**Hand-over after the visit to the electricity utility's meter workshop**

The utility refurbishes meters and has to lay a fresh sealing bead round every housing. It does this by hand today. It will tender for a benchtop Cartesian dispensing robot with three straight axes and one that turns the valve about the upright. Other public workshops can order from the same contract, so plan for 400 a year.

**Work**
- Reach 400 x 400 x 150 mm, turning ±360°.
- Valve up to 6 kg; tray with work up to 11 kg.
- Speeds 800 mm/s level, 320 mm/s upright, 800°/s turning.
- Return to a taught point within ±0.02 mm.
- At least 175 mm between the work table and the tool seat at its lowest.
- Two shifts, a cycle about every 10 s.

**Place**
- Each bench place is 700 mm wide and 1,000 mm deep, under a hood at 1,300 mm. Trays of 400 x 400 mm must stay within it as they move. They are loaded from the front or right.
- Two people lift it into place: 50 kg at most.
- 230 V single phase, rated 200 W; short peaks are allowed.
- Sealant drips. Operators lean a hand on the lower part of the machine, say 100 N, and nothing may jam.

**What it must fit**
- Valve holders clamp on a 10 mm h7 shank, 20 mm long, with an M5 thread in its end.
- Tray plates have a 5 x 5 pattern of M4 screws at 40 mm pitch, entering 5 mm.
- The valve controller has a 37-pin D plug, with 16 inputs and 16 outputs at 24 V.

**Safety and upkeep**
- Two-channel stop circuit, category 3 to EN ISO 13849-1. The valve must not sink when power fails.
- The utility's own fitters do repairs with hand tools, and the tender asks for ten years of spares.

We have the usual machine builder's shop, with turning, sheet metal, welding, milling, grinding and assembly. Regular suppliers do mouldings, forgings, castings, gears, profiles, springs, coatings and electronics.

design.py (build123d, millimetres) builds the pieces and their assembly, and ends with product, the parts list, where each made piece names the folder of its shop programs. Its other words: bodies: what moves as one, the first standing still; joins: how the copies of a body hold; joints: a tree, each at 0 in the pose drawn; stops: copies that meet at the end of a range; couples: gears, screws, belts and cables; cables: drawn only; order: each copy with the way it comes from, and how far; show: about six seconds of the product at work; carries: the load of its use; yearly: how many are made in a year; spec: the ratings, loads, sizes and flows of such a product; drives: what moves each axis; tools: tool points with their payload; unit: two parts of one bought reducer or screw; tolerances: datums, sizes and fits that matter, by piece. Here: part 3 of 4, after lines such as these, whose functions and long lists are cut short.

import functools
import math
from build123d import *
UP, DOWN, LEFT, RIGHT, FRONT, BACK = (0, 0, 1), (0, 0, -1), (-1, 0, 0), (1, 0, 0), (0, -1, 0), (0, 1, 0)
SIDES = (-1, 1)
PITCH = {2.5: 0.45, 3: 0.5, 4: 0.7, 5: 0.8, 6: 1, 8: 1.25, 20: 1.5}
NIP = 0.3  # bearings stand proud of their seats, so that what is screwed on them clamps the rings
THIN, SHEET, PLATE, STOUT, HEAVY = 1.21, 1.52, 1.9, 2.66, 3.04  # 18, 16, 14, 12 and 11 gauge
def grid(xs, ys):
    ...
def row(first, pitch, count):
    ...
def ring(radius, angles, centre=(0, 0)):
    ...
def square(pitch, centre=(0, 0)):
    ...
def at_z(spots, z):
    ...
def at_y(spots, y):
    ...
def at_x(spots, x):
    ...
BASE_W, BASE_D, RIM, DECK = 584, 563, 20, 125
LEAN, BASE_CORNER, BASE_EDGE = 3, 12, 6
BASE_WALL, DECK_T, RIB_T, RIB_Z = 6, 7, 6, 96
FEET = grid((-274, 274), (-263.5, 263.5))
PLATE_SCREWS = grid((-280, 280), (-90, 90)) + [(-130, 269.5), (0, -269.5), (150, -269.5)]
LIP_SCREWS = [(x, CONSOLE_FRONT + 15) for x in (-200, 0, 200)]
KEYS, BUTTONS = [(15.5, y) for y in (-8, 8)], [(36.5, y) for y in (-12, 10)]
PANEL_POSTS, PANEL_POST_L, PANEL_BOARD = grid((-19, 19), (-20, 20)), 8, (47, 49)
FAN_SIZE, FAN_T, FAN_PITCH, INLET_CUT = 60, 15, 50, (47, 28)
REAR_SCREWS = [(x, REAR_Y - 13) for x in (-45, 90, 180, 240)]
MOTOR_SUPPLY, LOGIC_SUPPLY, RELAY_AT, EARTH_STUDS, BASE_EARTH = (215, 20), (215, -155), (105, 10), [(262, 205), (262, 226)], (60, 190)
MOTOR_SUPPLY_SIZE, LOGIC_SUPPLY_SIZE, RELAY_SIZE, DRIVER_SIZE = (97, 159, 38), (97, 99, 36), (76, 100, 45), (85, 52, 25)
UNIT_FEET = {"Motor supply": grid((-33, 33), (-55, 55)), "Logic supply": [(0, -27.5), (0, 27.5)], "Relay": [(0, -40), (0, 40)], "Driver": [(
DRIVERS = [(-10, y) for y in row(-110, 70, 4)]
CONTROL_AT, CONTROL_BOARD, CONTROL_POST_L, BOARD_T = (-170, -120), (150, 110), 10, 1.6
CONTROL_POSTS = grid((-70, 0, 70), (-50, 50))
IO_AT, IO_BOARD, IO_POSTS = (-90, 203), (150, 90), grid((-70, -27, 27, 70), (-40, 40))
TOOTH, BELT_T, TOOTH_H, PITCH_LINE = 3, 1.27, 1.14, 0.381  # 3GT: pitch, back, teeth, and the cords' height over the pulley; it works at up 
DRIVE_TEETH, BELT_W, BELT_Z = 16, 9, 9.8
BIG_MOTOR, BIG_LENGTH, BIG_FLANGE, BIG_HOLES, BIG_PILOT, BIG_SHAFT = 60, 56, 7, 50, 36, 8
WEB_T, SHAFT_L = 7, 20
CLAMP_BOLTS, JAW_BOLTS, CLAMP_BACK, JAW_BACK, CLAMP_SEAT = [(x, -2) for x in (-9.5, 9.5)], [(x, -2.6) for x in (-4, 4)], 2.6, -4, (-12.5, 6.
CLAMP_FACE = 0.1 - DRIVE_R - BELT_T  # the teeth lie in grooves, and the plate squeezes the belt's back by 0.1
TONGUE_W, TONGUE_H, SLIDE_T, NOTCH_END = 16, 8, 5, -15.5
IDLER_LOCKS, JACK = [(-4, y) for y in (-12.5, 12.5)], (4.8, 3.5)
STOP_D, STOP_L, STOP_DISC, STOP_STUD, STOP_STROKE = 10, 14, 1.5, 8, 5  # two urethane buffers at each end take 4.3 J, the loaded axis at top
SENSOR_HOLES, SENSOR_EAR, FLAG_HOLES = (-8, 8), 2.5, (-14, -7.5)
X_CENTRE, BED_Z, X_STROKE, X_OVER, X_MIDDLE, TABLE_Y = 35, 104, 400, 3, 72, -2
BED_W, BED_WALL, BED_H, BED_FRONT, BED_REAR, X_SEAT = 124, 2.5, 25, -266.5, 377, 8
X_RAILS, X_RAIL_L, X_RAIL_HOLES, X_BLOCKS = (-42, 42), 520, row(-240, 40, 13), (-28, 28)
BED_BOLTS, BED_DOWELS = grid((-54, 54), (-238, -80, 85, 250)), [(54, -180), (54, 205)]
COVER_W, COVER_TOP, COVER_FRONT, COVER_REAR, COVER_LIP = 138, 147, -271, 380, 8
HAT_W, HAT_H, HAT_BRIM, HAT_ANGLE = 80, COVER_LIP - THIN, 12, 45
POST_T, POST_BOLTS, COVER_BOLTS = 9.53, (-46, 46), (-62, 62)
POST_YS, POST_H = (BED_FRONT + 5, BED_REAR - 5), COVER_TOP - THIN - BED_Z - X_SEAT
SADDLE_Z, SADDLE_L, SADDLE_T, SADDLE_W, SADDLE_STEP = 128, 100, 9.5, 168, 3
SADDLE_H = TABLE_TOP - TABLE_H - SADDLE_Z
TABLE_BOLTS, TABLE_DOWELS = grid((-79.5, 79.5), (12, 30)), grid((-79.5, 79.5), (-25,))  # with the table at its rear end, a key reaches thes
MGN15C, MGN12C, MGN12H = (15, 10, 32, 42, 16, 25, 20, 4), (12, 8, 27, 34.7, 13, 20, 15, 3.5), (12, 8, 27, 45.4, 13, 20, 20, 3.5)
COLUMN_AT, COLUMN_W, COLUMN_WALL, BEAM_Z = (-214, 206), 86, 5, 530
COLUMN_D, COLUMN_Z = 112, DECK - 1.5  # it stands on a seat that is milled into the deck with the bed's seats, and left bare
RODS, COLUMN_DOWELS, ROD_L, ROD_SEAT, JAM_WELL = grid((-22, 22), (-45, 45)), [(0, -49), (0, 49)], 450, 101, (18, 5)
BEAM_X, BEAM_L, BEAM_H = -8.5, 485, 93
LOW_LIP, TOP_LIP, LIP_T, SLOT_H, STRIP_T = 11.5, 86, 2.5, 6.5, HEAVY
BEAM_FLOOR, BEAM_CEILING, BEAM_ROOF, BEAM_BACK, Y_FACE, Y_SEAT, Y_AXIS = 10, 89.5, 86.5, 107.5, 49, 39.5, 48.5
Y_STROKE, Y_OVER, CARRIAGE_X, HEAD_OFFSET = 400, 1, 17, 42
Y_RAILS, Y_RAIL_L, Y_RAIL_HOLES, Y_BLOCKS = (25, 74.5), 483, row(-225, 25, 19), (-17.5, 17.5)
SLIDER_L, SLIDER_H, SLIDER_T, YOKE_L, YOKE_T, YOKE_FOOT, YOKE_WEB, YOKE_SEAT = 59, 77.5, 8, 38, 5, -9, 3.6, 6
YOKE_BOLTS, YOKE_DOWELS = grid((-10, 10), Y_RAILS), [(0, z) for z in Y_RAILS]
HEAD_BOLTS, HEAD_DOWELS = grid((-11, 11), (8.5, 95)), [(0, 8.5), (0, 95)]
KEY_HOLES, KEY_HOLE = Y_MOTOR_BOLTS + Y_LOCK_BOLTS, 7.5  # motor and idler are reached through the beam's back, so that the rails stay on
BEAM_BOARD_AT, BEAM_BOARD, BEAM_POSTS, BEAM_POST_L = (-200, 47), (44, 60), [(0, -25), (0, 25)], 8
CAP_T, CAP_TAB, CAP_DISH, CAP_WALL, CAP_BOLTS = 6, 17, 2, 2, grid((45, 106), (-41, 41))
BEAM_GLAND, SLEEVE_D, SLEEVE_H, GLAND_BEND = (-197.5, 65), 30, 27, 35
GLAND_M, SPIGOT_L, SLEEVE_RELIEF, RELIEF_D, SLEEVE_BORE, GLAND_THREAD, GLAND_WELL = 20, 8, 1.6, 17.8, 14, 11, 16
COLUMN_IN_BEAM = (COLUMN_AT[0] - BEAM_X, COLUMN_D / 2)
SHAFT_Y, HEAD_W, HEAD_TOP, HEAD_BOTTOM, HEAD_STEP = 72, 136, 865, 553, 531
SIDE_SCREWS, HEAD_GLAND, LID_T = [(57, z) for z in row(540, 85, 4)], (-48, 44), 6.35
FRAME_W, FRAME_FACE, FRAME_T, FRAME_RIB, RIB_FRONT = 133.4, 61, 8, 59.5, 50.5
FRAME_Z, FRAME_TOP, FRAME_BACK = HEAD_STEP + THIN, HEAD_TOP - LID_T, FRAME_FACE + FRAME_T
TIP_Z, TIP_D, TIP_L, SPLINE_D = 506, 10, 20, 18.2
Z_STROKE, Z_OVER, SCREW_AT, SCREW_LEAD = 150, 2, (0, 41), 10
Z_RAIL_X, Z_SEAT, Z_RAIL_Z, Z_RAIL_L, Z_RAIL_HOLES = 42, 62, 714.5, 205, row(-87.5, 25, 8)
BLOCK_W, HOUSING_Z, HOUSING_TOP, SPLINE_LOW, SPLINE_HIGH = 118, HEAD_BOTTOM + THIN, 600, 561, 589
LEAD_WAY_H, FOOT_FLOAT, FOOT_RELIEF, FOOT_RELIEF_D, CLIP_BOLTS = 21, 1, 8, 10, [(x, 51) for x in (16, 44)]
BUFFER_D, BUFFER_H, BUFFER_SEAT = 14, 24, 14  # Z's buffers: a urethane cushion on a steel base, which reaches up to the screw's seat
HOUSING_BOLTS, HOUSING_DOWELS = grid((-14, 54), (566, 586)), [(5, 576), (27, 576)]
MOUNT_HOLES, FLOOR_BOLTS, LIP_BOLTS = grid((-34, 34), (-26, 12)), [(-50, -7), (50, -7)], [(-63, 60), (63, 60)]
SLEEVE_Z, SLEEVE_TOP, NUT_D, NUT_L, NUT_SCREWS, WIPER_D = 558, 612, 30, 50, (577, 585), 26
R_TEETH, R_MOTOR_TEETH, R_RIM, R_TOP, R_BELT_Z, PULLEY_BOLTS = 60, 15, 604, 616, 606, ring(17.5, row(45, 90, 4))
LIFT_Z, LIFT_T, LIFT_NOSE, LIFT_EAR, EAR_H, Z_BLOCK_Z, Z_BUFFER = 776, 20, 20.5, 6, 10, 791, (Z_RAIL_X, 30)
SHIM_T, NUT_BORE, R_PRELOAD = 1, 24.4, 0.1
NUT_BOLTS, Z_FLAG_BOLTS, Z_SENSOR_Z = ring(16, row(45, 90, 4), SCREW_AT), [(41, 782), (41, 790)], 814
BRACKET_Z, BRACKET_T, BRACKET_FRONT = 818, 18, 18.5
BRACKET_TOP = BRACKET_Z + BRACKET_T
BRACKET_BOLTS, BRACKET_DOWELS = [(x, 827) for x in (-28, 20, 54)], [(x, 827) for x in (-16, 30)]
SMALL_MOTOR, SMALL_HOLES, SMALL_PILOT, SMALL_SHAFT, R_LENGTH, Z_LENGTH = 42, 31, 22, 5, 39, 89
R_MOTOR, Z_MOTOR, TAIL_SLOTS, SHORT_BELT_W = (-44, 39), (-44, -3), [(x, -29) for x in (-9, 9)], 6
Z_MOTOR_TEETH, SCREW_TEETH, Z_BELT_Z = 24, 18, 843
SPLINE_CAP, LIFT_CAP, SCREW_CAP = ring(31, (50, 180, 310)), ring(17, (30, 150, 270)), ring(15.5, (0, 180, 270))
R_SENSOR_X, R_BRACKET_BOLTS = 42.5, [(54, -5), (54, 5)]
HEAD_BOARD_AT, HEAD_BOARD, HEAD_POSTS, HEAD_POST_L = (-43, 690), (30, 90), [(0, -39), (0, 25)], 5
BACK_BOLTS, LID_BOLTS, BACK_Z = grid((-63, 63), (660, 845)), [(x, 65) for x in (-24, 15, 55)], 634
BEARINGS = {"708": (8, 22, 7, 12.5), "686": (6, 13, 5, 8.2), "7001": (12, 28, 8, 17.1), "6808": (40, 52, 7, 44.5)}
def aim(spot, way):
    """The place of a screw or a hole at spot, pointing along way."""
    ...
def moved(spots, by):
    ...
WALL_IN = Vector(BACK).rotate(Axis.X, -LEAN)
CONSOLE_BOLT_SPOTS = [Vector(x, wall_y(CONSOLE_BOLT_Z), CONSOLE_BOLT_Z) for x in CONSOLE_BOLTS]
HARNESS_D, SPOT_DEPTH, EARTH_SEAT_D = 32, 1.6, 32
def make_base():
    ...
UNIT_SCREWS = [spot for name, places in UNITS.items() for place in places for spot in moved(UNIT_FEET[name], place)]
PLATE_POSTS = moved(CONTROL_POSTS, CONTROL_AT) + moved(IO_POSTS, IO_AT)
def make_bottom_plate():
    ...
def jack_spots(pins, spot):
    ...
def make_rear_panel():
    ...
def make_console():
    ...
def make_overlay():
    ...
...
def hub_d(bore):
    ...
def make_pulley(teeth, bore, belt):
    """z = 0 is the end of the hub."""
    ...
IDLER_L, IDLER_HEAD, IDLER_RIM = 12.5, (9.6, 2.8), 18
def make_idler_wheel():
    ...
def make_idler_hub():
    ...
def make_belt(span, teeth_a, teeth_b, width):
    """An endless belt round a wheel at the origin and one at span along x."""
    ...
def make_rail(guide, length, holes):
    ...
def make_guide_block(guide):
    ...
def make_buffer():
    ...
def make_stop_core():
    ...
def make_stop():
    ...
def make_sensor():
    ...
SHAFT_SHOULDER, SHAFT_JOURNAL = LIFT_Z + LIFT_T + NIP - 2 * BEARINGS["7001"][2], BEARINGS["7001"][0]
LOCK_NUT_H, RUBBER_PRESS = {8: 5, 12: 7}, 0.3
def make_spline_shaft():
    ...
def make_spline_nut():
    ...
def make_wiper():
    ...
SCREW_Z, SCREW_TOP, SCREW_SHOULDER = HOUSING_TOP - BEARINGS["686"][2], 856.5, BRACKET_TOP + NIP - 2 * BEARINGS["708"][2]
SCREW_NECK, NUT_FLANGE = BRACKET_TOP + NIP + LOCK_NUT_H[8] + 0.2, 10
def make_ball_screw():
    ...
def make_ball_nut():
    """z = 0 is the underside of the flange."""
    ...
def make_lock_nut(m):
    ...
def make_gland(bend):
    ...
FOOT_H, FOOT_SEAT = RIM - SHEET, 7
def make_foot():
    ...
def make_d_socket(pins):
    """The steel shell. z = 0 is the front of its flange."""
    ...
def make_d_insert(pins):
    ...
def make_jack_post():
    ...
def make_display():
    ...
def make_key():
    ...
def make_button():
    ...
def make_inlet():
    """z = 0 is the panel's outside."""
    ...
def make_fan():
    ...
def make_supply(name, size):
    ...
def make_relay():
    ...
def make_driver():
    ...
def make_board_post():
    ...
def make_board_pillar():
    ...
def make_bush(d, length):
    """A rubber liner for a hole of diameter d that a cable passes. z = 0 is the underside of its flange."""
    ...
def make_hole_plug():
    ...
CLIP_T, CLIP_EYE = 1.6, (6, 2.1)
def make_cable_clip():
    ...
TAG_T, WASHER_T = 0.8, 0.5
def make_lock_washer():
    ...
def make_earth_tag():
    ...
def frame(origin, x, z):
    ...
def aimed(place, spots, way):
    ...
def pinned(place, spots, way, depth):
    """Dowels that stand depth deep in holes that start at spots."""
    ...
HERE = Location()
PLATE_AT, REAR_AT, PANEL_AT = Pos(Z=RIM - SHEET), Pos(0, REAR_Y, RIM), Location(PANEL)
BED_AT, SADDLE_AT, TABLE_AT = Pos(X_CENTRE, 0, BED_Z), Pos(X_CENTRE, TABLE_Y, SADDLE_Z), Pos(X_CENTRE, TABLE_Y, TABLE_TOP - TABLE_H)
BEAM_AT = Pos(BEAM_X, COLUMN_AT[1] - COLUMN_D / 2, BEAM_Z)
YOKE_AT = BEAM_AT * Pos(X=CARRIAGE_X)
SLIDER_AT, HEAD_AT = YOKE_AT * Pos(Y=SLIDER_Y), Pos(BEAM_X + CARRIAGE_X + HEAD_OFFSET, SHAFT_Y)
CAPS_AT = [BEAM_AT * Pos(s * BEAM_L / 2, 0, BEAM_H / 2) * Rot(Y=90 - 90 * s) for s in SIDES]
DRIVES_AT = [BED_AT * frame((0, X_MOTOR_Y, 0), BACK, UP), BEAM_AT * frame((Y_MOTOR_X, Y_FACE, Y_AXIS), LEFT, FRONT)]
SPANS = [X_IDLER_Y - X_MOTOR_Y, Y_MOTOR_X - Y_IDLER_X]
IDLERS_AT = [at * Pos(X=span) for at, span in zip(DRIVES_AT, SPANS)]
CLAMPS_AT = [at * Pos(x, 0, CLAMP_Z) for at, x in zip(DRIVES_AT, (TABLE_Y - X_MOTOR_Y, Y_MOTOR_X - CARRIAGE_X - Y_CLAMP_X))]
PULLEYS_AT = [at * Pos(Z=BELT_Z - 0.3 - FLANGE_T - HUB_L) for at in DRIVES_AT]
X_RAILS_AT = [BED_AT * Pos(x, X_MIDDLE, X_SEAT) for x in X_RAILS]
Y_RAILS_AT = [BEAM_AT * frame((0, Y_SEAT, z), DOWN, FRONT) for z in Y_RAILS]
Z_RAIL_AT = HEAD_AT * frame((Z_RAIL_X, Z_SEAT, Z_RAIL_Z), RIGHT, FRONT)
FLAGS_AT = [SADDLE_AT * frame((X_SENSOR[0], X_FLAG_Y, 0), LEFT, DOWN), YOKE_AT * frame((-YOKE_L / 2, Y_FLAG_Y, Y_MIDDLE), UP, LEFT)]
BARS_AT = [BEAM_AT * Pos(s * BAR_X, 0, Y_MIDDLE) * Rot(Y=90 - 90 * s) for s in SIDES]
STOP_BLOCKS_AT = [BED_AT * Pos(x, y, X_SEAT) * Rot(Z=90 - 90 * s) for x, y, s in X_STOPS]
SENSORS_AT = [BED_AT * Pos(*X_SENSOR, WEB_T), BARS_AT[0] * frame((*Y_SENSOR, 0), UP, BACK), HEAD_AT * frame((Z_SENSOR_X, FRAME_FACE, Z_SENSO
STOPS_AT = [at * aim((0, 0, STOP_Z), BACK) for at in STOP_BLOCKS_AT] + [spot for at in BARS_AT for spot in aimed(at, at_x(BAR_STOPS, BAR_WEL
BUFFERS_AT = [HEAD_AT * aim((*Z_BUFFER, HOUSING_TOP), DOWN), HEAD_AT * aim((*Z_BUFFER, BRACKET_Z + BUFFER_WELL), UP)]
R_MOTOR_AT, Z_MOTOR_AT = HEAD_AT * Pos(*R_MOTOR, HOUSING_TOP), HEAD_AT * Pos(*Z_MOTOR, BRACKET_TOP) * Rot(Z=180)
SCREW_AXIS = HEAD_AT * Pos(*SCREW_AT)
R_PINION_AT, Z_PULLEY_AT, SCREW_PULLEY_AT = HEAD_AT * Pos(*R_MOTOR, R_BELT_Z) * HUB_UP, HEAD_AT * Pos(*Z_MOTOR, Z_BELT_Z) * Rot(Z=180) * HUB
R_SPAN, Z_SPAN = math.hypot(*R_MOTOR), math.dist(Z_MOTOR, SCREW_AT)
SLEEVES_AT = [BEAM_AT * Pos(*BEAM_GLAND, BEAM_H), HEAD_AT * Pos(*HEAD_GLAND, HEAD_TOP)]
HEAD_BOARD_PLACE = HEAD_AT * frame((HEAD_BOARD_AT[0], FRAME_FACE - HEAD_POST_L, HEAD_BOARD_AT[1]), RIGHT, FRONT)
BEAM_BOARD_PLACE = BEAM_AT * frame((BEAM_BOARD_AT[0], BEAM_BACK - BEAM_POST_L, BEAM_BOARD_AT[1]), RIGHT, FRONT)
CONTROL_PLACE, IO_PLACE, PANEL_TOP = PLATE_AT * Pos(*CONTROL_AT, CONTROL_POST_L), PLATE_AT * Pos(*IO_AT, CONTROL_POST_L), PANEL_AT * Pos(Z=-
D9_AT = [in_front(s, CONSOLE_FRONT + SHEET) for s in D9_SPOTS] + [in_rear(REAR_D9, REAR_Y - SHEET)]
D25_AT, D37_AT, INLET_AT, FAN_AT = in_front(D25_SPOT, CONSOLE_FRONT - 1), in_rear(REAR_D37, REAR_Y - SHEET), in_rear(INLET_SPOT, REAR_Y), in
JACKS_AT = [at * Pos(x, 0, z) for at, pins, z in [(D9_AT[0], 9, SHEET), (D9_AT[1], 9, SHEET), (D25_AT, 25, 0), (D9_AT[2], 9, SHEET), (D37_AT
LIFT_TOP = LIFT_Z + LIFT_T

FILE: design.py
TAGS_AT = [Pos(*s, RIM) for s in EARTH_STUDS] + [frame((*BASE_EARTH, RIB_Z + SPOT_DEPTH), LEFT, DOWN)]  # each on bare metal, under a toothed washer


def toward(a, b, z):
    return HEAD_AT * frame((*a, z), (b[0] - a[0], b[1] - a[1], 0), UP)


def on_flats(place, bore):
    return [place * aim((x, y, HUB_L / 2), (-x, -y, 0)) for x, y in ring(bore / 2 + 3.5, (0, 90))]


def each(places, spots, way):
    return [at for place in places for at in aimed(place, spots, way)]


def rail_screws(places, guide, holes):
    return each(places, [(0, y, guide[1] - 4.5) for y in holes], DOWN)


FASTENERS = {  # the standard, and where each one sits
    "Drive set screw": ("ISO4026 M3x4", [at for place in PULLEYS_AT for at in on_flats(place, BIG_SHAFT)]),
    "Drive motor screw": ("ISO4762 M4x14", each(DRIVES_AT, at_z(square(BIG_HOLES), -BIG_FLANGE), UP)),
    "X rail screw": ("ISO4762 M3x12", rail_screws(X_RAILS_AT, MGN15C, X_RAIL_HOLES)),
    "Idler lock screw": ("ISO4762 M3x12", each(IDLERS_AT, at_z(IDLER_LOCKS, -SLIDE_T), UP)),
    "Idler axle": ("ISO10642 M4x20", each(IDLERS_AT, [(0, 0, TONGUE_H + IDLER_L)], DOWN)),
    "Jack screw": ("ISO4026 M3x20", each(IDLERS_AT, at_x([JACK], NOTCH_END + 20), LEFT)),
    "Jaw screw": ("ISO4762 M2.5x14", each(CLAMPS_AT, at_y(JAW_BOLTS, CLAMP_BACK), FRONT)),
    "X clamp screw": ("ISO10642 M3x12", aimed(SADDLE_AT, at_z(X_CLAMP_BOLTS, SADDLE_T), DOWN)),
    "X block screw": ("ISO4762 M3x10", aimed(SADDLE_AT, at_z(X_BLOCK_BOLTS, SADDLE_T - 3.3), DOWN)),
    "Flag screw": ("ISO7380 M3x6", each(FLAGS_AT, [(x, 0, THIN) for x in FLAG_HOLES], DOWN) + aimed(HEAD_AT, at_x(Z_FLAG_BOLTS, -LIFT_NOSE - THIN), RIGHT)),
    "Sensor screw": ("ISO7380 M2.5x8", each(SENSORS_AT[::2], [(x, 0, SENSOR_EAR) for x in SENSOR_HOLES], DOWN)),
    "Y sensor screw": ("ISO7380 M2.5x5", aimed(SENSORS_AT[1], [(x, 0, SENSOR_EAR) for x in SENSOR_HOLES], DOWN)),
    "R sensor screw": ("ISO7380 M2.5x5", aimed(SENSORS_AT[3], [(x, 0, SENSOR_EAR) for x in SENSOR_HOLES], DOWN)),
    "Stop screw": ("ISO10642 M5x16", aimed(BED_AT, at_z(X_STOP_BOLTS, 0.2), UP)),
    "Bar foot screw": ("ISO10642 M4x16", aimed(BEAM_AT, at_z(BAR_BOLTS, 0.2), UP)),
    "Bar head screw": ("ISO10642 M4x10", aimed(BEAM_AT, at_z(BAR_BOLTS, BEAM_H), DOWN)),
    "Strip screw": ("ISO10642 M3x8", aimed(BEAM_AT, at_y(STRIP_SCREWS, 0.1), BACK)),
    "Buffer screw": ("ISO4762 M3x20", [at * Pos(Z=BUFFER_SEAT) for at in BUFFERS_AT]),
    "Post screw": ("ISO10642 M4x16", aimed(BED_AT, at_z(grid(POST_BOLTS, POST_YS), 0.2), UP)),
    "X cover screw": ("ISO7380 M3x6", aimed(Pos(X=X_CENTRE), at_z(grid(COVER_BOLTS, POST_YS), COVER_TOP), DOWN)),
    "Table dowel": ("ISO2338 4x10", pinned(SADDLE_AT, at_z(TABLE_DOWELS, SADDLE_H), DOWN, 5)),
    "Table screw": ("ISO4762 M4x16", aimed(SADDLE_AT, at_z(TABLE_BOLTS, SADDLE_STEP + 4.3), UP)),
    "Bed dowel": ("ISO2338 5x12", pinned(BED_AT, at_z(BED_DOWELS, 0), DOWN, 6)),
    "Bed screw": ("ISO4762 M5x14", aimed(Pos(X=X_CENTRE), at_z(BED_BOLTS, RIB_Z + SPOT_DEPTH), UP)),
    "Y rail screw": ("ISO4762 M3x10", rail_screws(Y_RAILS_AT, MGN12C, Y_RAIL_HOLES)),

    "Y clamp screw": ("ISO10642 M3x8", aimed(SLIDER_AT, at_y(Y_CLAMP_BOLTS, Y_CLAMP_SINK), BACK)),
    "Y block screw": ("ISO4762 M3x8", aimed(SLIDER_AT, at_y(Y_BLOCK_BOLTS, 3.3), BACK)),
    "Yoke dowel": ("ISO2338 4x10", pinned(SLIDER_AT, at_y(YOKE_DOWELS, 0), BACK, 6)),
    "Yoke screw": ("ISO4762 M4x16", aimed(YOKE_AT, at_y(YOKE_BOLTS, YOKE_WEB + YOKE_SEAT), BACK)),
    "Cap screw": ("ISO7380 M3x8", each(CAPS_AT, at_x(CAP_BOLTS, CAP_WALL), LEFT)),
    "Tie rod": (f"ROD M8x{ROD_L}", aimed(BEAM_AT, at_z(moved(RODS, COLUMN_IN_BEAM), BAR_SEAT_Z[0] - 0.5), DOWN)),
    "Jam nut": ("ISO4035 M8", aimed(BEAM_AT, at_z(moved(RODS, COLUMN_IN_BEAM), 0), UP)),  # it locks the rod in the beam before the beam is set on the column
    "Pillar screw": ("ISO7380 M3x8", aimed(BEAM_AT, at_y(moved(BEAM_POSTS, BEAM_BOARD_AT), COLUMN_D), FRONT)),
    "Beam board screw": ("ISO7380 M3x5", aimed(BEAM_BOARD_PLACE, at_z(BEAM_POSTS, BOARD_T), DOWN)),
    "Rod washer": ("ISO7089 M8", aimed(Pos(*COLUMN_AT), at_z(RODS, ROD_SEAT), UP)),
    "Rod nut": ("ISO4032 M8", aimed(Pos(*COLUMN_AT), at_z(RODS, ROD_SEAT - 1.6), UP)),
    "Column dowel": ("ISO2338 5x12", pinned(Pos(*COLUMN_AT), at_z(COLUMN_DOWELS, COLUMN_Z) + at_z(COLUMN_DOWELS, BEAM_Z), DOWN, 6)),
    "Head dowel": ("ISO2338 4x12", pinned(YOKE_AT, at_y(HEAD_DOWELS, YOKE_FOOT), BACK, 7)),
    "Head screw": ("ISO4762 M5x16", aimed(HEAD_AT, at_y(FRAME_BOLTS, FRAME_FACE), BACK)),
    "Frame dowel": ("ISO2338 4x10", pinned(HEAD_AT, at_y(HOUSING_DOWELS + BRACKET_DOWELS, FRAME_FACE), BACK, 5)),
    "Frame screw": ("ISO10642 M5x16", aimed(HEAD_AT, at_y(HOUSING_BOLTS + BRACKET_BOLTS, FRAME_BACK - 0.1), FRONT)),
    "Z rail screw": ("ISO4762 M3x10", rail_screws([Z_RAIL_AT], MGN12H, Z_RAIL_HOLES)),
    "Z block screw": ("ISO4762 M3x10", aimed(HEAD_AT, at_y(Z_BLOCK_BOLTS, Z_BLOCK_Y - SHIM_T - LIFT_EAR), BACK)),
    "Retainer screw": ("ISO7380 M3x8", aimed(HEAD_AT, at_z(SPLINE_CAP, SPLINE_LOW - PLATE), UP) + aimed(HEAD_AT, at_z(LIFT_CAP, LIFT_TOP + NIP + PLATE), DOWN) + aimed(SCREW_AXIS, at_z(SCREW_CAP, BRACKET_TOP + NIP + PLATE), DOWN)),
    "Spline set screw": ("ISO4026 M4x6", aimed(HEAD_AT, [(NUT_D / 2 + 3.5, 0, z) for z in NUT_SCREWS], LEFT)),
    "R pulley screw": ("ISO4762 M2.5x10", aimed(HEAD_AT, at_z(PULLEY_BOLTS, R_TOP + THIN), DOWN)),
    "Ball nut screw": ("ISO4762 M4x16", aimed(HEAD_AT, at_z(NUT_BOLTS, LIFT_TOP + NUT_FLANGE), DOWN)),
    "Small motor screw": ("ISO7380 M3x6", each([R_MOTOR_AT, Z_MOTOR_AT], at_z(square(SMALL_HOLES), HEAVY), DOWN)),
    "Motor plate screw": ("ISO7380 M4x10", each([R_MOTOR_AT, Z_MOTOR_AT], at_z(TAIL_SLOTS, HEAVY), DOWN)),
    "Pulley set screw": ("ISO4026 M3x4", on_flats(R_PINION_AT, SMALL_SHAFT) + on_flats(Z_PULLEY_AT, SMALL_SHAFT) + on_flats(SCREW_PULLEY_AT, 6)),
    "Bracket screw": ("ISO7380 M3x8", aimed(HEAD_AT, at_z(R_BRACKET_BOLTS, HOUSING_TOP + STOUT), DOWN)),
    "Clip screw": ("ISO7380 M3x6", aimed(HEAD_AT, at_z(CLIP_BOLTS, HOUSING_TOP + CLIP_T), DOWN)),
    "Head board screw": ("ISO7380 M3x12", aimed(HEAD_BOARD_PLACE, at_z(HEAD_POSTS, BOARD_T), DOWN)),
    "Lid screw": ("ISO10642 M4x14", aimed(HEAD_AT, at_z(LID_BOLTS, HEAD_TOP), DOWN)),
    "Floor screw": ("ISO7380 M4x8", aimed(HEAD_AT, at_z(FLOOR_BOLTS, HEAD_BOTTOM), UP)),
    "Lip screw": ("ISO7380 M3x5", aimed(HEAD_AT, at_z(LIP_BOLTS, HEAD_STEP), UP)),
    "Back screw": ("ISO7380 M3x6", aimed(HEAD_AT, at_y(BACK_BOLTS, FRAME_BACK + THIN), FRONT)),
    "Side screw": ("ISO7380 M3x6", [at for s in SIDES for at in aimed(HEAD_AT, at_x(SIDE_SCREWS, s * HEAD_W / 2), (-s, 0, 0))]),
    "Console nut": ("CLINCH M4", aimed(HERE, [s - WALL_IN * SHEET for s in CONSOLE_BOLT_SPOTS], WALL_IN) + aimed(HERE, at_z(LIP_SCREWS, RIM + SHEET), DOWN)),
    "Console screw": ("ISO4762 M4x12", aimed(HERE, [s + WALL_IN * BASE_WALL * math.cos(math.radians(LEAN)) for s in CONSOLE_BOLT_SPOTS], -WALL_IN)),
    "Panel post": (f"STANDOFF M3x{PANEL_POST_L}", aimed(PANEL_AT, at_z(PANEL_POSTS, 0), UP)),
    "Panel screw": ("ISO7380 M3x6", aimed(PANEL_TOP, at_z(PANEL_POSTS, -BOARD_T), UP)),
    "Button nut": ("ISO4035 M8x0.75", aimed(PANEL_AT, at_z(BUTTONS, -SHEET), UP)),  # the button's own panel nut
    "Rear nut": ("CLINCH M4", aimed(HERE, at_z(REAR_SCREWS, RIM + SHEET), DOWN)),
    "Rear screw": ("ISO7380 M4x6", aimed(PLATE_AT, at_z(REAR_SCREWS, 0), UP)),
    "Fan screw": ("ISO7380 M4x20", aimed(FAN_AT, at_z(square(FAN_PITCH), -SHEET), UP)),
    "Fan nut": ("ISO4032 M4", aimed(FAN_AT, at_z(square(FAN_PITCH), FAN_T), DOWN)),
    "Control post": (f"STANDOFF M3x{CONTROL_POST_L}", aimed(PLATE_AT, at_z(PLATE_POSTS, 0), DOWN)),
    "Control screw": ("ISO7380 M3x6", aimed(CONTROL_PLACE, at_z(CONTROL_POSTS, BOARD_T), DOWN) + aimed(IO_PLACE, at_z(IO_POSTS, BOARD_T), DOWN)),
    "Unit screw": ("ISO7380 M3x5", aimed(PLATE_AT, at_z(UNIT_SCREWS, 0), UP)),
    "Earth stud": ("STUD M4x12", [PLATE_AT * Pos(*s) for s in EARTH_STUDS]),
    "Earth nut": ("ISO4032 M4", [at * Pos(Z=TAG_T + WASHER_T) for at in TAGS_AT[:2]]),
    "Earth screw": ("ISO7380 M4x6", [TAGS_AT[2] * Pos(Z=TAG_T + WASHER_T)]),
    "Plate screw": ("ISO7380 M4x10", aimed(PLATE_AT, at_z(PLATE_SCREWS, 0), UP)),
    "Console lip screw": ("ISO7380 M4x6", aimed(PLATE_AT, at_z(LIP_SCREWS, 0), UP)),
    "Foot screw": ("ISO4762 M6x20", aimed(PLATE_AT, at_z(FEET, -FOOT_SEAT), UP)),
}
# Screws are ordered with a nylon locking patch on the thread, but for the earth screw, which has its toothed washer, and those that bear on the ABS caps.
LOCKED = {name for name, (standard, _) in FASTENERS.items() if standard.split()[0] in HEADS} - {"Earth screw", "Cap screw"}


def fasteners(name):
    standard, places = FASTENERS[name]
    return [at * make_standard(standard) for at in places]


if __name__ == "__main__":
    assembly = Compound(children=[
        HERE * make_base(),  # Base-1
        PLATE_AT * make_bottom_plate(),  # Bottom plate-1
        REAR_AT * make_rear_panel(),  # Rear panel-1
        HERE * make_console(),  # Console-1
        PANEL_AT * make_overlay(),  # Overlay-1
        PANEL_TOP * Pos(Z=-BOARD_T) * make_panel_board(),  # Panel board-1
        PANEL_TOP * make_display(),  # Display-1
        *[PANEL_TOP * Pos(*s) * make_key() for s in KEYS],  # Key
        *[PANEL_AT * Pos(*s) * make_button() for s in BUTTONS],  # Button
        *[at * make_d_socket(9) for at in D9_AT],  # D9 socket
        *[at * make_d_insert(9) for at in D9_AT],  # D9 insert
        D25_AT * make_d_socket(25),  # Pendant socket-1
        D25_AT * make_d_insert(25),  # Pendant insert-1
        D37_AT * make_d_socket(37),  # IO socket-1
        D37_AT * make_d_insert(37),  # IO insert-1
        *[at * make_jack_post() for at in JACKS_AT],  # Jack post
        INLET_AT * make_inlet(),  # Mains inlet-1
        FAN_AT * make_fan(),  # Fan-1
        Pos(*MOTOR_SUPPLY, RIM) * make_supply("Motor supply", MOTOR_SUPPLY_SIZE),  # Motor supply-1
        Pos(*LOGIC_SUPPLY, RIM) * make_supply("Logic supply", LOGIC_SUPPLY_SIZE),  # Logic supply-1
        Pos(*RELAY_AT, RIM) * make_relay(),  # Safety relay-1
        *[Pos(*s, RIM) * make_driver() for s in DRIVERS],  # Driver
        CONTROL_PLACE * make_control_board(),  # Control board-1
        IO_PLACE * make_io_board(),  # IO board-1
        *[at * make_earth_tag() for at in TAGS_AT],  # Earth tag
        *[at * Pos(Z=TAG_T) * make_lock_washer() for at in TAGS_AT],  # Lock washer
        Pos(*COLUMN_AT, COLUMN_Z) * make_bush(HARNESS_D, COLUMN_Z - DECK + DECK_T + 0.5),  # Deck bush-1
        *[PLATE_AT * Pos(*s) * make_foot() for s in FEET],  # Foot
        BED_AT * make_x_bed(),  # X bed-1
        *[at * make_rail(MGN15C, X_RAIL_L, tuple(X_RAIL_HOLES)) for at in X_RAILS_AT],  # X rail
        *[BED_AT * Pos(x, TABLE_Y + y, X_SEAT) * make_guide_block(MGN15C) for x, y in grid(X_RAILS, X_BLOCKS)],  # X block
        *[BED_AT * Pos(0, y, X_SEAT) * make_cover_post() for y in POST_YS],  # Cover post
        Pos(X_CENTRE, 0, COVER_TOP - THIN) * make_x_cover(),  # X cover-1
        Pos(X_CENTRE, 0, COVER_TOP - THIN - HAT_H) * make_cover_stiffener(),  # Cover stiffener-1
        SADDLE_AT * make_saddle(),  # Saddle-1
        TABLE_AT * make_table(),  # Table-1
        *[at * make_motor(BIG_MOTOR, BIG_LENGTH, BIG_HOLES, BIG_PILOT, BIG_SHAFT) for at in DRIVES_AT],  # Drive motor
        *[at * make_motor_shaft(BIG_SHAFT) for at in DRIVES_AT],  # Drive rotor
        *[at * make_pulley(DRIVE_TEETH, BIG_SHAFT, BELT_W) for at in PULLEYS_AT],  # Drive pulley
        *[at * make_idler_slide() for at in IDLERS_AT],  # Idler slide
        *[at * Pos(Z=TONGUE_H) * make_idler_hub() for at in IDLERS_AT],  # Idler hub
        *[at * Pos(Z=TONGUE_H) * make_idler_wheel() for at in IDLERS_AT],  # Idler wheel
        DRIVES_AT[0] * Pos(Z=BELT_Z) * make_belt(SPANS[0], DRIVE_TEETH, DRIVE_TEETH, BELT_W),  # X belt-1
        DRIVES_AT[1] * Pos(Z=BELT_Z) * make_belt(SPANS[1], DRIVE_TEETH, DRIVE_TEETH, BELT_W),  # Y belt-1
        *[at * make_belt_clamp() for at in CLAMPS_AT],  # Belt clamp
        *[at * frame((0, CLAMP_FACE, 0), RIGHT, FRONT) * make_clamp_plate() for at in CLAMPS_AT],  # Clamp plate
        FLAGS_AT[0] * make_flag(),  # Flag-1
        FLAGS_AT[1] * make_y_flag(),  # Y flag-1
        *[at * make_sensor() for at in SENSORS_AT],  # Home sensor
        SENSORS_AT[0] * aim((0, 0, -WEB_T), UP) * make_bush(5, 6.5),  # Lead bush-1
        *[at * make_stop_block() for at in STOP_BLOCKS_AT],  # Stop block
        *[at * make_stop_bar() for at in BARS_AT],  # Stop bar
        *[at * make_stop_core() for at in STOPS_AT],  # Stop core
        *[at * make_stop() for at in STOPS_AT],  # Stop
        *[at * make_buffer() for at in BUFFERS_AT],  # Buffer
        Pos(*COLUMN_AT, COLUMN_Z) * make_column(),  # Column-1
        BEAM_AT * make_beam(),  # Beam-1
        *[at * make_hole_plug() for at in aimed(BEAM_AT, at_y(KEY_HOLES, COLUMN_D), FRONT)],  # Hole plug
        BEAM_BOARD_PLACE * make_beam_board(),  # Beam board-1
        *[BEAM_BOARD_PLACE * Pos(*s, -BEAM_POST_L) * make_board_pillar() for s in BEAM_POSTS],  # Board pillar
        BEAM_AT * frame((0, STRIP_T, 0), RIGHT, FRONT) * make_beam_strip(),  # Beam strip-1
        *[at * make_beam_cap() for at in CAPS_AT],  # Beam cap
        *[at * make_rail(MGN12C, Y_RAIL_L, tuple(Y_RAIL_HOLES)) for at in Y_RAILS_AT],  # Y rail
        *[rail * Pos(Y=CARRIAGE_X + x) * make_guide_block(MGN12C) for rail in Y_RAILS_AT for x in Y_BLOCKS],  # Y block
        Z_RAIL_AT * Pos(Y=Z_BLOCK_Z - Z_RAIL_Z) * make_guide_block(MGN12H),  # Long block-1
        SLIDER_AT * make_slider(),  # Slider-1
        YOKE_AT * make_yoke(),  # Yoke-1
        *[at * make_gland_sleeve() for at in SLEEVES_AT],  # Gland sleeve
        *[at * Pos(Z=SLEEVE_H - GLAND_WELL) * make_bush(SLEEVE_BORE, SLEEVE_H - GLAND_WELL + SPIGOT_L) for at in SLEEVES_AT],  # Sleeve bush
        SLEEVES_AT[0] * Pos(Z=SLEEVE_H) * make_gland(GLAND_BEND),  # Beam gland-1
        SLEEVES_AT[1] * Pos(Z=SLEEVE_H) * make_gland(0),  # Head gland-1
        HEAD_AT * Pos(Z=FRAME_Z) * make_head_frame(),  # Head frame-1
        HEAD_AT * Pos(Z=HOUSING_Z) * make_spline_housing(),  # Spline housing-1
        HEAD_AT * Pos(Z=BRACKET_Z) * make_screw_bracket(),  # Screw bracket-1
        Z_RAIL_AT * make_rail(MGN12H, Z_RAIL_L, tuple(Z_RAIL_HOLES)),  # Z rail-1
        HEAD_AT * Pos(Z=LIFT_Z) * make_lift_block(),  # Lift block-1
        HEAD_AT * frame((Z_RAIL_X, Z_BLOCK_Y, Z_BLOCK_Z), RIGHT, FRONT) * make_lift_shim(),  # Lift shim-1
        HEAD_AT * Pos(Z=LIFT_TOP + NIP) * make_lift_retainer(),  # Lift retainer-1
        HEAD_AT * frame((-LIFT_NOSE - THIN, 0, LIFT_Z), BACK, RIGHT) * make_z_flag(),  # Z flag-1
        *[HEAD_AT * Pos(Z=z) * make_bearing_ring("7001", False) for z in row(SHAFT_SHOULDER, BEARINGS["7001"][2], 2)],  # Lift bearing inner
        *[HEAD_AT * Pos(Z=z) * make_bearing_ring("7001", True) for z in row(SHAFT_SHOULDER, BEARINGS["7001"][2], 2)],  # Lift bearing outer
        HEAD_AT * Pos(Z=TIP_Z) * make_spline_shaft(),  # Spline shaft-1
        HEAD_AT * Pos(Z=LIFT_TOP + NIP) * make_lock_nut(12),  # Shaft lock nut-1
        SCREW_AXIS * Pos(Z=SCREW_Z) * make_ball_screw(),  # Ball screw-1
        SCREW_AXIS * Pos(Z=LIFT_TOP) * make_ball_nut(),  # Ball nut-1
        *[SCREW_AXIS * Pos(Z=z) * make_bearing_ring("708", False) for z in row(SCREW_SHOULDER, BEARINGS["708"][2], 2)],  # Screw bearing inner
        *[SCREW_AXIS * Pos(Z=z) * make_bearing_ring("708", True) for z in row(SCREW_SHOULDER, BEARINGS["708"][2], 2)],  # Screw bearing outer
        SCREW_AXIS * Pos(Z=SCREW_Z) * make_bearing_ring("686", False),  # Foot bearing inner-1
        SCREW_AXIS * Pos(Z=SCREW_Z) * make_bearing_ring("686", True),  # Foot bearing outer-1
        SCREW_AXIS * Pos(Z=BRACKET_TOP + NIP) * make_screw_retainer(),  # Screw retainer-1
        SCREW_AXIS * Pos(Z=BRACKET_TOP + NIP) * make_lock_nut(8),  # Screw lock nut-1
        SCREW_PULLEY_AT * make_pulley(SCREW_TEETH, 6, SHORT_BELT_W),  # Screw pulley-1
        Z_MOTOR_AT * make_motor(SMALL_MOTOR, Z_LENGTH, SMALL_HOLES, SMALL_PILOT, SMALL_SHAFT),  # Z motor-1
        Z_MOTOR_AT * make_motor_shaft(SMALL_SHAFT),  # Z rotor-1
        Z_PULLEY_AT * make_pulley(Z_MOTOR_TEETH, SMALL_SHAFT, SHORT_BELT_W),  # Z pulley-1
        toward(Z_MOTOR, SCREW_AT, Z_BELT_Z) * make_belt(Z_SPAN, Z_MOTOR_TEETH, SCREW_TEETH, SHORT_BELT_W),  # Z belt-1
        *[at * make_motor_plate() for at in (R_MOTOR_AT, Z_MOTOR_AT)],  # Motor plate
        R_MOTOR_AT * make_motor(SMALL_MOTOR, R_LENGTH, SMALL_HOLES, SMALL_PILOT, SMALL_SHAFT),  # R motor-1
        R_MOTOR_AT * make_motor_shaft(SMALL_SHAFT),  # R rotor-1
        R_PINION_AT * make_pulley(R_MOTOR_TEETH, SMALL_SHAFT, SHORT_BELT_W),  # R pinion-1
        toward((0, 0), R_MOTOR, R_BELT_Z) * make_belt(R_SPAN, R_TEETH, R_MOTOR_TEETH, SHORT_BELT_W),  # R belt-1
        HEAD_AT * Pos(Z=SLEEVE_Z) * make_spline_sleeve(),  # Spline sleeve-1
        HEAD_AT * Pos(Z=SLEEVE_TOP - NUT_L) * make_spline_nut(),  # Spline nut-1
        HEAD_AT * Pos(Z=SLEEVE_Z) * make_wiper(),  # Wiper-1
        *[HEAD_AT * Pos(Z=z) * make_bearing_ring("6808", False) for z in (SPLINE_LOW, SPLINE_HIGH - R_PRELOAD)],  # Sleeve bearing inner
        *[HEAD_AT * Pos(Z=z) * make_bearing_ring("6808", True) for z in (SPLINE_LOW, SPLINE_HIGH)],  # Sleeve bearing outer
        HEAD_AT * Pos(Z=SPLINE_HIGH - SPACER_L) * make_inner_spacer(),  # Inner spacer-1
        HEAD_AT * Pos(Z=SPLINE_HIGH - SPACER_L) * make_outer_spacer(),  # Outer spacer-1
        HEAD_AT * Pos(Z=SPLINE_LOW - PLATE) * make_spline_retainer(),  # Spline retainer-1
        HEAD_AT * Pos(Z=R_NOSE) * make_r_pulley(),  # R pulley-1
        HEAD_AT * Pos(Z=R_TOP) * make_r_flag(),  # R flag-1
        HEAD_AT * Pos(R_SENSOR_X, 0, HOUSING_TOP) * make_sensor_bracket(),  # Sensor bracket-1
        *[HEAD_AT * Pos(*s, HOUSING_TOP) * make_cable_clip() for s in CLIP_BOLTS],  # Cable clip
        HEAD_BOARD_PLACE * make_head_board(),  # Head board-1
        *[HEAD_BOARD_PLACE * Pos(*s, -HEAD_POST_L) * make_board_post() for s in HEAD_POSTS],  # Board spacer
        HEAD_AT * Pos(Z=HEAD_STEP) * make_head_cover(),  # Head cover-1
        HEAD_AT * Pos(Z=FRAME_TOP) * make_head_lid(),  # Head lid-1
        HEAD_AT * Pos(Z=HEAD_BOTTOM) * make_head_floor(),  # Head floor-1
        HEAD_AT * frame((0, FRAME_BACK + THIN, BACK_Z), RIGHT, FRONT) * make_head_back(),  # Head back-1
        *fasteners("Drive set screw"),  # Drive set screw
        *fasteners("Drive motor screw"),  # Drive motor screw
        *fasteners("X rail screw"),  # X rail screw
        *fasteners("Idler lock screw"),  # Idler lock screw
        *fasteners("Idler axle"),  # Idler axle
        *fasteners("Jack screw"),  # Jack screw
        *fasteners("Jaw screw"),  # Jaw screw
        *fasteners("X clamp screw"),  # X clamp screw
        *fasteners("X block screw"),  # X block screw
        *fasteners("Flag screw"),  # Flag screw
        *fasteners("Sensor screw"),  # Sensor screw
        *fasteners("Y sensor screw"),  # Y sensor screw
        *fasteners("R sensor screw"),  # R sensor screw
        *fasteners("Stop screw"),  # Stop screw
        *fasteners("Bar foot screw"),  # Bar foot screw
        *fasteners("Bar head screw"),  # Bar head screw
        *fasteners("Strip screw"),  # Strip screw
        *fasteners("Buffer screw"),  # Buffer screw
        *fasteners("Post screw"),  # Post screw
        *fasteners("X cover screw"),  # X cover screw
        *fasteners("Table dowel"),  # Table dowel
        *fasteners("Table screw"),  # Table screw
        *fasteners("Bed dowel"),  # Bed dowel
        *fasteners("Bed screw"),  # Bed screw
        *fasteners("Y rail screw"),  # Y rail screw
        *fasteners("Y clamp screw"),  # Y clamp screw
        *fasteners("Y block screw"),  # Y block screw
        *fasteners("Yoke dowel"),  # Yoke dowel
        *fasteners("Yoke screw"),  # Yoke screw
        *fasteners("Cap screw"),  # Cap screw
        *fasteners("Tie rod"),  # Tie rod
        *fasteners("Jam nut"),  # Jam nut
        *fasteners("Pillar screw"),  # Pillar screw
        *fasteners("Beam board screw"),  # Beam board screw
        *fasteners("Rod washer"),  # Rod washer
        *fasteners("Rod nut"),  # Rod nut
        *fasteners("Column dowel"),  # Column dowel
        *fasteners("Head dowel"),  # Head dowel
        *fasteners("Head screw"),  # Head screw
        *fasteners("Frame dowel"),  # Frame dowel
        *fasteners("Frame screw"),  # Frame screw
        *fasteners("Z rail screw"),  # Z rail screw
        *fasteners("Z block screw"),  # Z block screw
        *fasteners("Retainer screw"),  # Retainer screw
        *fasteners("Spline set screw"),  # Spline set screw
        *fasteners("R pulley screw"),  # R pulley screw
        *fasteners("Ball nut screw"),  # Ball nut screw
        *fasteners("Small motor screw"),  # Small motor screw
        *fasteners("Motor plate screw"),  # Motor plate screw
        *fasteners("Pulley set screw"),  # Pulley set screw
        *fasteners("Bracket screw"),  # Bracket screw
        *fasteners("Clip screw"),  # Clip screw
        *fasteners("Head board screw"),  # Head board screw
        *fasteners("Lid screw"),  # Lid screw
        *fasteners("Floor screw"),  # Floor screw
        *fasteners("Lip screw"),  # Lip screw
        *fasteners("Back screw"),  # Back screw
        *fasteners("Side screw"),  # Side screw
        *fasteners("Console nut"),  # Console nut
        *fasteners("Console screw"),  # Console screw
        *fasteners("Panel post"),  # Panel post
        *fasteners("Panel screw"),  # Panel screw
        *fasteners("Button nut"),  # Button nut
        *fasteners("Rear nut"),  # Rear nut
        *fasteners("Rear screw"),  # Rear screw
        *fasteners("Fan screw"),  # Fan screw
        *fasteners("Fan nut"),  # Fan nut
        *fasteners("Control post"),  # Control post
        *fasteners("Control screw"),  # Control screw
        *fasteners("Unit screw"),  # Unit screw
        *fasteners("Earth stud"),  # Earth stud
        *fasteners("Earth nut"),  # Earth nut

        *fasteners("Earth screw"),  # Earth screw
        *fasteners("Plate screw"),  # Plate screw
        *fasteners("Console lip screw"),  # Console lip screw
        *fasteners("Foot screw"),  # Foot screw
    ])


# ---- Pieces, bodies and order
def copies(name, first=1, last=None):
    return [f"{name}-{k}" for k in range(first, (last or len(FASTENERS[name][1])) + 1)]


def one(*names):
    return [n if n[-1].isdigit() else f"{n}-1" for n in names]


def made(name, material, finish, **more):
    return {name: dict(folder=name.lower().replace(" ", "_"), material=material, finish=finish, **more)}


def bought(names, what, finish, material, grams=None, **more):
    names = [names] if isinstance(names, str) else names
    grams = grams if isinstance(grams, tuple) else (grams,) * len(names)
    return {n: dict(bought=what, finish=finish, material=material, **({"grams": g} if g else {}), **more) for n, g in zip(names, grams)}


def thread(male, m, a, b, pitch=None):
    return {"male": male, "d": m, "pitch": pitch or PITCH[m], "from": list(a), "to": list(b)}


def tapped(m, spots, z0, z1):
    return [thread(False, m, (*s, z0), (*s, z1)) for s in spots]


def stepper(motor, rotor, what, grams, **more):
    return bought(motor, what, "black paint", "steel", grams, **more) | bought(rotor, what, "steel", "steel")


def pulley(name, teeth, bore, belt, grams):
    ends = zip(ring(hub_d(bore) / 2, (0, 90)), ring(bore / 2, (0, 90)))
    return bought(name, f"timing pulley 3GT, {teeth} teeth, bore {bore}, for a {belt} mm belt", "aluminium", "aluminium", grams, threads=[thread(False, 3, (*a, HUB_L / 2), (*b, HUB_L / 2)) for a, b in ends])


def belt(name, span, a, b, width):
    ra, rb = (n * TOOTH / 2 / math.pi for n in (a, b))
    length = 2 * span + math.pi * (ra + rb) + (ra - rb) ** 2 / span
    return bought(name, f"timing belt 3GT, 3 mm pitch, endless, {TOOTH * round(length / TOOTH)} x {width}, glass cord", "black rubber", "rubber")


def d_socket(name, pins):
    what, threads = f"D-sub socket, {pins} pins", {} if pins == 25 else {"threads": tapped(3, jack_spots(pins, (0, 0)), 0, -5)}
    return bought(f"{name} socket", what, "steel", "steel", **threads) | bought(f"{name} insert", what, "black plastic", "PBT")


WHITE, ANODISED, GREY, ZINC = "#ecedeb paint", "#c4c0bc anodised aluminium", "#a4a4a6 plastic", "zinc steel"
AL, PLATE_AL, EXTRUDED, STEEL_SHEET, GALVANISED = "aluminium 6061-T6", "aluminium 5052-H32", "aluminium 6063-T6", "steel DC01", "galvanised steel DX51D"
STOP_BUFFER = "stop buffer 10 x 14, urethane 90 A bonded to a steel disc with a stud M4 x 8"
SMALL_THREADS = tapped(3, square(SMALL_HOLES), 0, -SMALL_THREAD)
SLEEVE_THREADS = [thread(True, 20, (0, 0, -SPIGOT_L), (0, 0, -SLEEVE_RELIEF)), thread(False, 20, (0, 0, SLEEVE_H), (0, 0, SLEEVE_H - GLAND_THREAD))]
PIECES = (
    made("Base", "aluminium A356", WHITE) | made("Bottom plate", GALVANISED, ZINC) | made("Rear panel", GALVANISED, ZINC) | made("Console", STEEL_SHEET, WHITE) | made("Overlay", "PC", "#8f969c plastic")
    | made("Control board", "FR4", "green") | made("IO board", "FR4", "green") | made("Beam board", "FR4", "green") | made("Panel board", "FR4", "green") | made("Head board", "FR4", "green")
    | made("X bed", EXTRUDED, ANODISED) | made("Cover post", PLATE_AL, WHITE) | made("X cover", STEEL_SHEET, WHITE) | made("Cover stiffener", STEEL_SHEET, WHITE) | made("Saddle", AL, ANODISED) | made("Table", EXTRUDED, "#dedde2 anodised aluminium")
    | made("Belt clamp", AL, "aluminium") | made("Clamp plate", STEEL_SHEET, ZINC) | made("Idler slide", AL, "aluminium") | made("Flag", STEEL_SHEET, ZINC) | made("Y flag", STEEL_SHEET, ZINC)
    | made("Stop block", AL, "aluminium") | made("Stop bar", AL, "aluminium")
    | made("Column", EXTRUDED, ANODISED) | made("Beam", EXTRUDED, ANODISED, threads=tapped(20, [BEAM_GLAND], BEAM_H, BEAM_ROOF) + tapped(8, moved(RODS, COLUMN_IN_BEAM), 0, BEAM_FLOOR)) | made("Beam strip", PLATE_AL, ANODISED) | made("Beam cap", "ABS", GREY)
    | made("Slider", AL, "aluminium") | made("Yoke", AL, ANODISED) | made("Gland sleeve", "brass C360", "nickel", threads=SLEEVE_THREADS)
    | made("Head frame", EXTRUDED, ANODISED) | made("Spline housing", AL, "aluminium") | made("Screw bracket", AL, "aluminium") | made("Lift block", AL, "aluminium") | made("Lift shim", STEEL_SHEET, "blackened steel")
    | made("Spline retainer", STEEL_SHEET, ZINC) | made("Lift retainer", STEEL_SHEET, ZINC) | made("Screw retainer", STEEL_SHEET, ZINC) | made("Motor plate", STEEL_SHEET, ZINC)
    | made("Spline sleeve", "steel C45", "blackened steel") | made("Inner spacer", "steel C45", "blackened steel") | made("Outer spacer", "steel C45", "blackened steel") | made("R pulley", EXTRUDED, "aluminium")
    | made("R flag", STEEL_SHEET, ZINC) | made("Z flag", STEEL_SHEET, ZINC) | made("Sensor bracket", STEEL_SHEET, ZINC)
    | made("Head cover", STEEL_SHEET, WHITE) | made("Head lid", PLATE_AL, WHITE, threads=[thread(False, 20, (*HEAD_GLAND, LID_T), (*HEAD_GLAND, 0))]) | made("Head floor", STEEL_SHEET, WHITE) | made("Head back", STEEL_SHEET, WHITE)
    | stepper("Drive motor", "Drive rotor", "five-phase stepper motor, 60 mm frame, 1.15 N m, 24 V 2.4 A", 700)
    | stepper("Z motor", "Z rotor", "five-phase stepper motor, 42 mm frame, 0.5 N m, 24 V 1.8 A, with power-off brake of 0.5 N m", 620, threads=SMALL_THREADS)
    | stepper("R motor", "R rotor", "five-phase stepper motor, 42 mm frame, 0.3 N m, 24 V 1.8 A", 285, threads=SMALL_THREADS)
    | pulley("Drive pulley", DRIVE_TEETH, BIG_SHAFT, BELT_W, 6) | pulley("Z pulley", Z_MOTOR_TEETH, SMALL_SHAFT, SHORT_BELT_W, 11) | pulley("Screw pulley", SCREW_TEETH, 6, SHORT_BELT_W, 6) | pulley("R pinion", R_MOTOR_TEETH, SMALL_SHAFT, SHORT_BELT_W, 5)
    | bought(["Idler hub", "Idler wheel"], f"idler pulley 3GT, {DRIVE_TEETH} teeth, on two shielded ball bearings", "aluminium", "aluminium", (2, 5))
    | belt("X belt", SPANS[0], DRIVE_TEETH, DRIVE_TEETH, BELT_W) | belt("Y belt", SPANS[1], DRIVE_TEETH, DRIVE_TEETH, BELT_W) | belt("Z belt", Z_SPAN, Z_MOTOR_TEETH, SCREW_TEETH, SHORT_BELT_W) | belt("R belt", R_SPAN, R_TEETH, R_MOTOR_TEETH, SHORT_BELT_W)
    | bought("X rail", f"linear guide rail MGN15 x {X_RAIL_L}", "steel", "steel", 550) | bought("Y rail", f"linear guide rail MGN12 x {Y_RAIL_L}", "steel", "steel", 315) | bought("Z rail", f"linear guide rail MGN12 x {Z_RAIL_L}", "steel", "steel", 133)
    | bought("X block", "linear guide ball block MGN15C, preloaded, with wipers", "steel", "steel", 59, threads=tapped(3, block_holes(MGN15C), MGN15C[4], MGN15C[4] - MGN15C[7]))
    | bought("Y block", "linear guide ball block MGN12C, preloaded, with wipers", "steel", "steel", 34, threads=tapped(3, block_holes(MGN12C), MGN12C[4], MGN12C[4] - MGN12C[7]))
    | bought("Long block", "linear guide ball block MGN12H, preloaded, with wipers", "steel", "steel", 54, threads=tapped(3, block_holes(MGN12H), MGN12H[4], MGN12H[4] - MGN12H[7]))
    | bought("Ball screw", "ball screw 12 x 10 with flange nut, ends machined", "steel", "steel", 195, threads=[thread(True, 8, (0, 0, BRACKET_TOP - 1 - SCREW_Z), (0, 0, SCREW_NECK - SCREW_Z), 1)])
    | bought("Ball nut", "ball screw 12 x 10 with flange nut, ends machined", "steel", "steel", 100)
    | bought("Spline shaft", "ball spline shaft, size 20 (18.2 mm), ends machined", "chrome", "steel", 530, threads=[thread(True, 12, (0, 0, LIFT_TOP - 1 - TIP_Z), (0, 0, LIFT_TOP + 9 - TIP_Z), 1), thread(False, 5, (0, 0, 0), (0, 0, 10))])
    | bought("Spline nut", "ball spline nut, size 20, 30 x 50", "steel", "steel", 140) | bought("Wiper", "wiper seal for the ball spline, size 20, 26 x 4", "black rubber", "rubber NBR")
    | bought("Shaft lock nut", "self-locking bearing nut M12x1", "blackened steel", "steel", 7, threads=[thread(False, 12, (0, 0, 0), (0, 0, LOCK_NUT_H[12]), 1)])
    | bought("Screw lock nut", "self-locking bearing nut M8x1", "blackened steel", "steel", 4, threads=[thread(False, 8, (0, 0, 0), (0, 0, LOCK_NUT_H[8]), 1)])
    | {f"Foot bearing {race}": {"bought": "BEARING 686"} for race in ("inner", "outer")}
    | bought(["Lift bearing inner", "Lift bearing outer"], "angular-contact ball bearing 7001, 12 x 28 x 8, sealed, of a pair matched DB with light preload", "steel", "steel", (7, 15))
    | bought(["Screw bearing inner", "Screw bearing outer"], "angular-contact ball bearing 708, 8 x 22 x 7, sealed, of a pair matched DB with light preload", "steel", "steel", (4, 8))
    | bought(["Sleeve bearing inner", "Sleeve bearing outer"], "ball bearing 6808ZZ, 40 x 52 x 7", "steel", "steel", (14, 19))
    | bought("Stop core", STOP_BUFFER, ZINC, "steel", threads=[thread(True, 4, (0, 0, 0), (0, 0, -STOP_STUD))]) | bought("Stop", STOP_BUFFER, "#d9a441 plastic", "TPU")
    | bought("Buffer", f"stop buffer {BUFFER_D} x {BUFFER_H}, urethane 90 A bonded to a steel base {BUFFER_SEAT} high, counterbored for M3", "#d9a441 plastic", "TPU", 18) | bought("Home sensor", "slotted photo sensor, 5 to 24 V, NPN", "black plastic", "PBT", 3)
    | bought(["Beam gland", "Head gland"], "spiral cable gland M20 x 1.5", "#17171c plastic", "PA6", 24, threads=[thread(True, 20, (0, 0, 0), (0, 0, -9))])
    | bought("Foot", "rubber foot 30 x 18.5 with a steel bush", "black rubber", "rubber")
    | d_socket("D9", 9) | d_socket("Pendant", 25) | d_socket("IO", 37) | bought("Jack post", "D-sub jack post M3", "nickel", "brass", 1, threads=[thread(True, 3, (0, 0, 0), (0, 0, -5.5))])
    | bought("Display", "LED display, two digits", "#2c3036 plastic", "PC", 3) | bought("Key", "tactile switch 6 x 6 with a round cap", "#565c66 plastic", "PA6", 1)
    | bought("Button", "miniature push button, 24 V 0.1 A", "black plastic", "PA6", 3, threads=[thread(True, 8, (0, 0, 0), (0, 0, -8), 0.75)])
    | bought("Mains inlet", "IEC C14 snap-in inlet with T3.15 A fuse, two-pole switch and filter, 250 V", "black plastic", "PA6 V0", 70)
    | bought("Fan", "fan 60 x 15, 24 V 1.5 W", "black plastic", "PBT", 35)
    | bought("Motor supply", "enclosed power supply for motors, 100 to 240 V in, 24 V 150 W, 375 W peak for 5 s", "aluminium", "aluminium", 610, threads=tapped(3, UNIT_FEET["Motor supply"], 0, 6))
    | bought("Logic supply", "enclosed power supply, 100 to 240 V in, 24 V 50 W", "aluminium", "aluminium", 300, threads=tapped(3, UNIT_FEET["Logic supply"], 0, 6))
    | bought("Safety relay", "two-channel safety relay unit 24 V, category 3, with cross-short detection, monitored reset, and two force-guided paths of 8 A delayed by 0.3 s", "#e0b820 plastic", "PA6 V0", 300, threads=tapped(3, UNIT_FEET["Relay"], 0, 6))
    | bought("Driver", "five-phase microstep motor driver, 24 V 4.5 A in, 2.4 A a phase, with soft start and a ready output", "#30343c paint", "aluminium", 110, threads=tapped(3, UNIT_FEET["Driver"], 0, 6))
    | {k: v for name, d in (("Lead bush", 5), ("Sleeve bush", SLEEVE_BORE), ("Deck bush", HARNESS_D)) for k, v in bought(name, f"rubber cable grommet for a {d} mm hole", "black rubber", "rubber CR").items()}
    | bought("Hole plug", f"rubber plug for a {KEY_HOLE} mm hole", "#b8b6b4 rubber", "rubber EPDM") | bought("Cable clip", "P clip for a 2 mm cable, M3", "white plastic", "PA6") | bought("Lock washer", "toothed lock washer DIN 6797 A4.3", ZINC, "steel")
    | bought("Board spacer", "spacer 3.2 x 6 x 5", "white plastic", "PA6") | bought("Board pillar", f"hexagon pillar M3 x {BEAM_POST_L}, tapped through", "nickel", "brass", threads=tapped(3, [(0, 0)], 0, BEAM_POST_L)) | bought("Earth tag", "ring terminal M4", "brass", "brass")
    | {name: {"bought": standard + " with thread lock patch" * (name in LOCKED)} for name, (standard, _) in FASTENERS.items()})

BODIES = {
    "frame": [],
    "table": one("Saddle", "Table", "Belt clamp", "Clamp plate", "Flag") + copies("X block", 1, 4) + copies("Jaw screw", 1, 2) + copies("Flag screw", 1, 2) + [c for n in ("X clamp screw", "X block screw", "Table dowel", "Table screw") for c in copies(n)],
    "X rotor": one("Drive rotor", "Drive pulley") + copies("Drive set screw", 1, 2),
    "X idler": one("Idler wheel"),
    "Y rotor": one("Drive rotor-2", "Drive pulley-2") + copies("Drive set screw", 3, 4),
    "Y idler": one("Idler wheel-2"),
    "head": one("Slider", "Yoke", "Belt clamp-2", "Clamp plate-2", "Y flag", *copies("Y block", 1, 4), "Head frame", "Spline housing", "Screw bracket", "Z rail", "Z motor", "R motor", "Z belt", "R belt", "Motor plate-1", "Motor plate-2",
                "Screw bearing outer-1", "Screw bearing outer-2", "Foot bearing outer", "Screw retainer", "Sleeve bearing outer-1", "Sleeve bearing outer-2", "Outer spacer", "Spline retainer", "Sensor bracket", "Home sensor-3", "Home sensor-4",
                "Buffer-1", "Buffer-2", "Cable clip-1", "Cable clip-2", "Head board", "Board spacer-1", "Board spacer-2", "Head cover", "Head lid", "Head floor", "Head back", "Gland sleeve-2", "Sleeve bush-2", "Head gland")
    + copies("Jaw screw", 3, 4) + copies("Flag screw", 3, 4) + copies("Sensor screw", 3, 4) + copies("Retainer screw", 1, 3) + copies("Retainer screw", 7, 9)
    + [c for n in ("Y clamp screw", "Y block screw", "Yoke dowel", "Yoke screw", "Head dowel", "Head screw", "Frame dowel", "Frame screw", "Z rail screw", "Small motor screw", "Motor plate screw", "Bracket screw", "R sensor screw", "Buffer screw", "Clip screw", "Head board screw", "Lid screw", "Floor screw", "Lip screw", "Back screw", "Side screw") for c in copies(n)],
    "lift": one("Lift block", "Lift shim", "Lift retainer", "Z flag", "Long block", "Ball nut", "Lift bearing outer-1", "Lift bearing outer-2") + copies("Flag screw", 5, 6) + copies("Retainer screw", 4, 6) + copies("Z block screw") + copies("Ball nut screw"),
    "shaft": one("Spline shaft", "Shaft lock nut", "Lift bearing inner-1", "Lift bearing inner-2"),
    "ball screw": one("Ball screw", "Screw lock nut", "Screw pulley", "Screw bearing inner-1", "Screw bearing inner-2", "Foot bearing inner") + copies("Pulley set screw", 5, 6),
    "Z rotor": one("Z rotor", "Z pulley") + copies("Pulley set screw", 3, 4),
    "sleeve": one("Spline sleeve", "Spline nut", "Wiper", "Inner spacer", "R pulley", "R flag", "Sleeve bearing inner-1", "Sleeve bearing inner-2") + copies("Spline set screw") + copies("R pulley screw"),
    "R rotor": one("R rotor", "R pinion") + copies("Pulley set screw", 1, 2),
}


def put(names, way=None, travel=60):
    return {"put": one(*([names] if isinstance(names, str) else names)) if names[0] != "@" else [names], **({"from": list(way), "travel": travel} if way else {})}


def put_by(names, *moves):
    return {**put(names), "path": [list(m) for m in moves]}


def drive_in(name, first=1, last=None, travel=None):
    """Fasteners go in along their own axes: one step for each direction."""
    standard, places = FASTENERS[name]
    ways = {}
    for copy, at in zip(copies(name, first, last), places[first - 1:]):
        ways.setdefault(tuple(round(v, 4) + 0.0 for v in Plane(at).z_dir), []).append(copy)
    back = -1 if standard.startswith(("STANDOFF", "STUD")) else 1
    return [put(names, [back * v for v in way], travel or 40) for way, names in ways.items()]


def group(name, *steps):
    return {"group": name, "steps": [s for step in steps for s in (step if isinstance(step, list) else [step])]}


def bearing(name, k):
    return [f"{name} bearing inner-{k}", f"{name} bearing outer-{k}"]


def socket(name, k):
    return [f"{name} socket-{k}", f"{name} insert-{k}"]


def stop(k):
    return [f"Stop core-{k}", f"Stop-{k}"]


def looped(name):
    return {**put(name), "in_place": "wound"}  # an endless belt is laid round its wheels while its tensioner is slack


def belt_drive(k, out):
    """Motor and idler of X (1) or Y (2), each built aside."""
    axis = "XY"[k - 1]
    return [group(f"{axis} motor", put([f"Drive motor-{k}", f"Drive rotor-{k}"]), put(f"Drive pulley-{k}", out), drive_in("Drive set screw", 2 * k - 1, 2 * k)),
            group(f"{axis} idler", put(f"Idler slide-{k}"), drive_in("Jack screw", k, k))]


def belt_up(k, out):
    """The idler goes on its slide, the belt is laid on and tensioned, and its clamp is closed on it while nothing covers it."""
    return [*drive_in("Idler lock screw", 2 * k - 1, 2 * k, 80), put([f"Idler hub-{k}", f"Idler wheel-{k}"], out), *drive_in("Idler axle", k, k, 60), looped(f"{'XY'[k - 1]} belt"),
            put(f"Belt clamp-{k}", out), put(f"Clamp plate-{k}", out), *drive_in("Jaw screw", 2 * k - 1, 2 * k, 80)]


ORDER = group(
    "robot",
    group("cover", put("X cover"), put("Cover stiffener", DOWN)),
    belt_drive(1, UP),
    group("saddle", put("Saddle"), put("Flag", DOWN), drive_in("Flag screw", 1, 2), drive_in("Table dowel")),
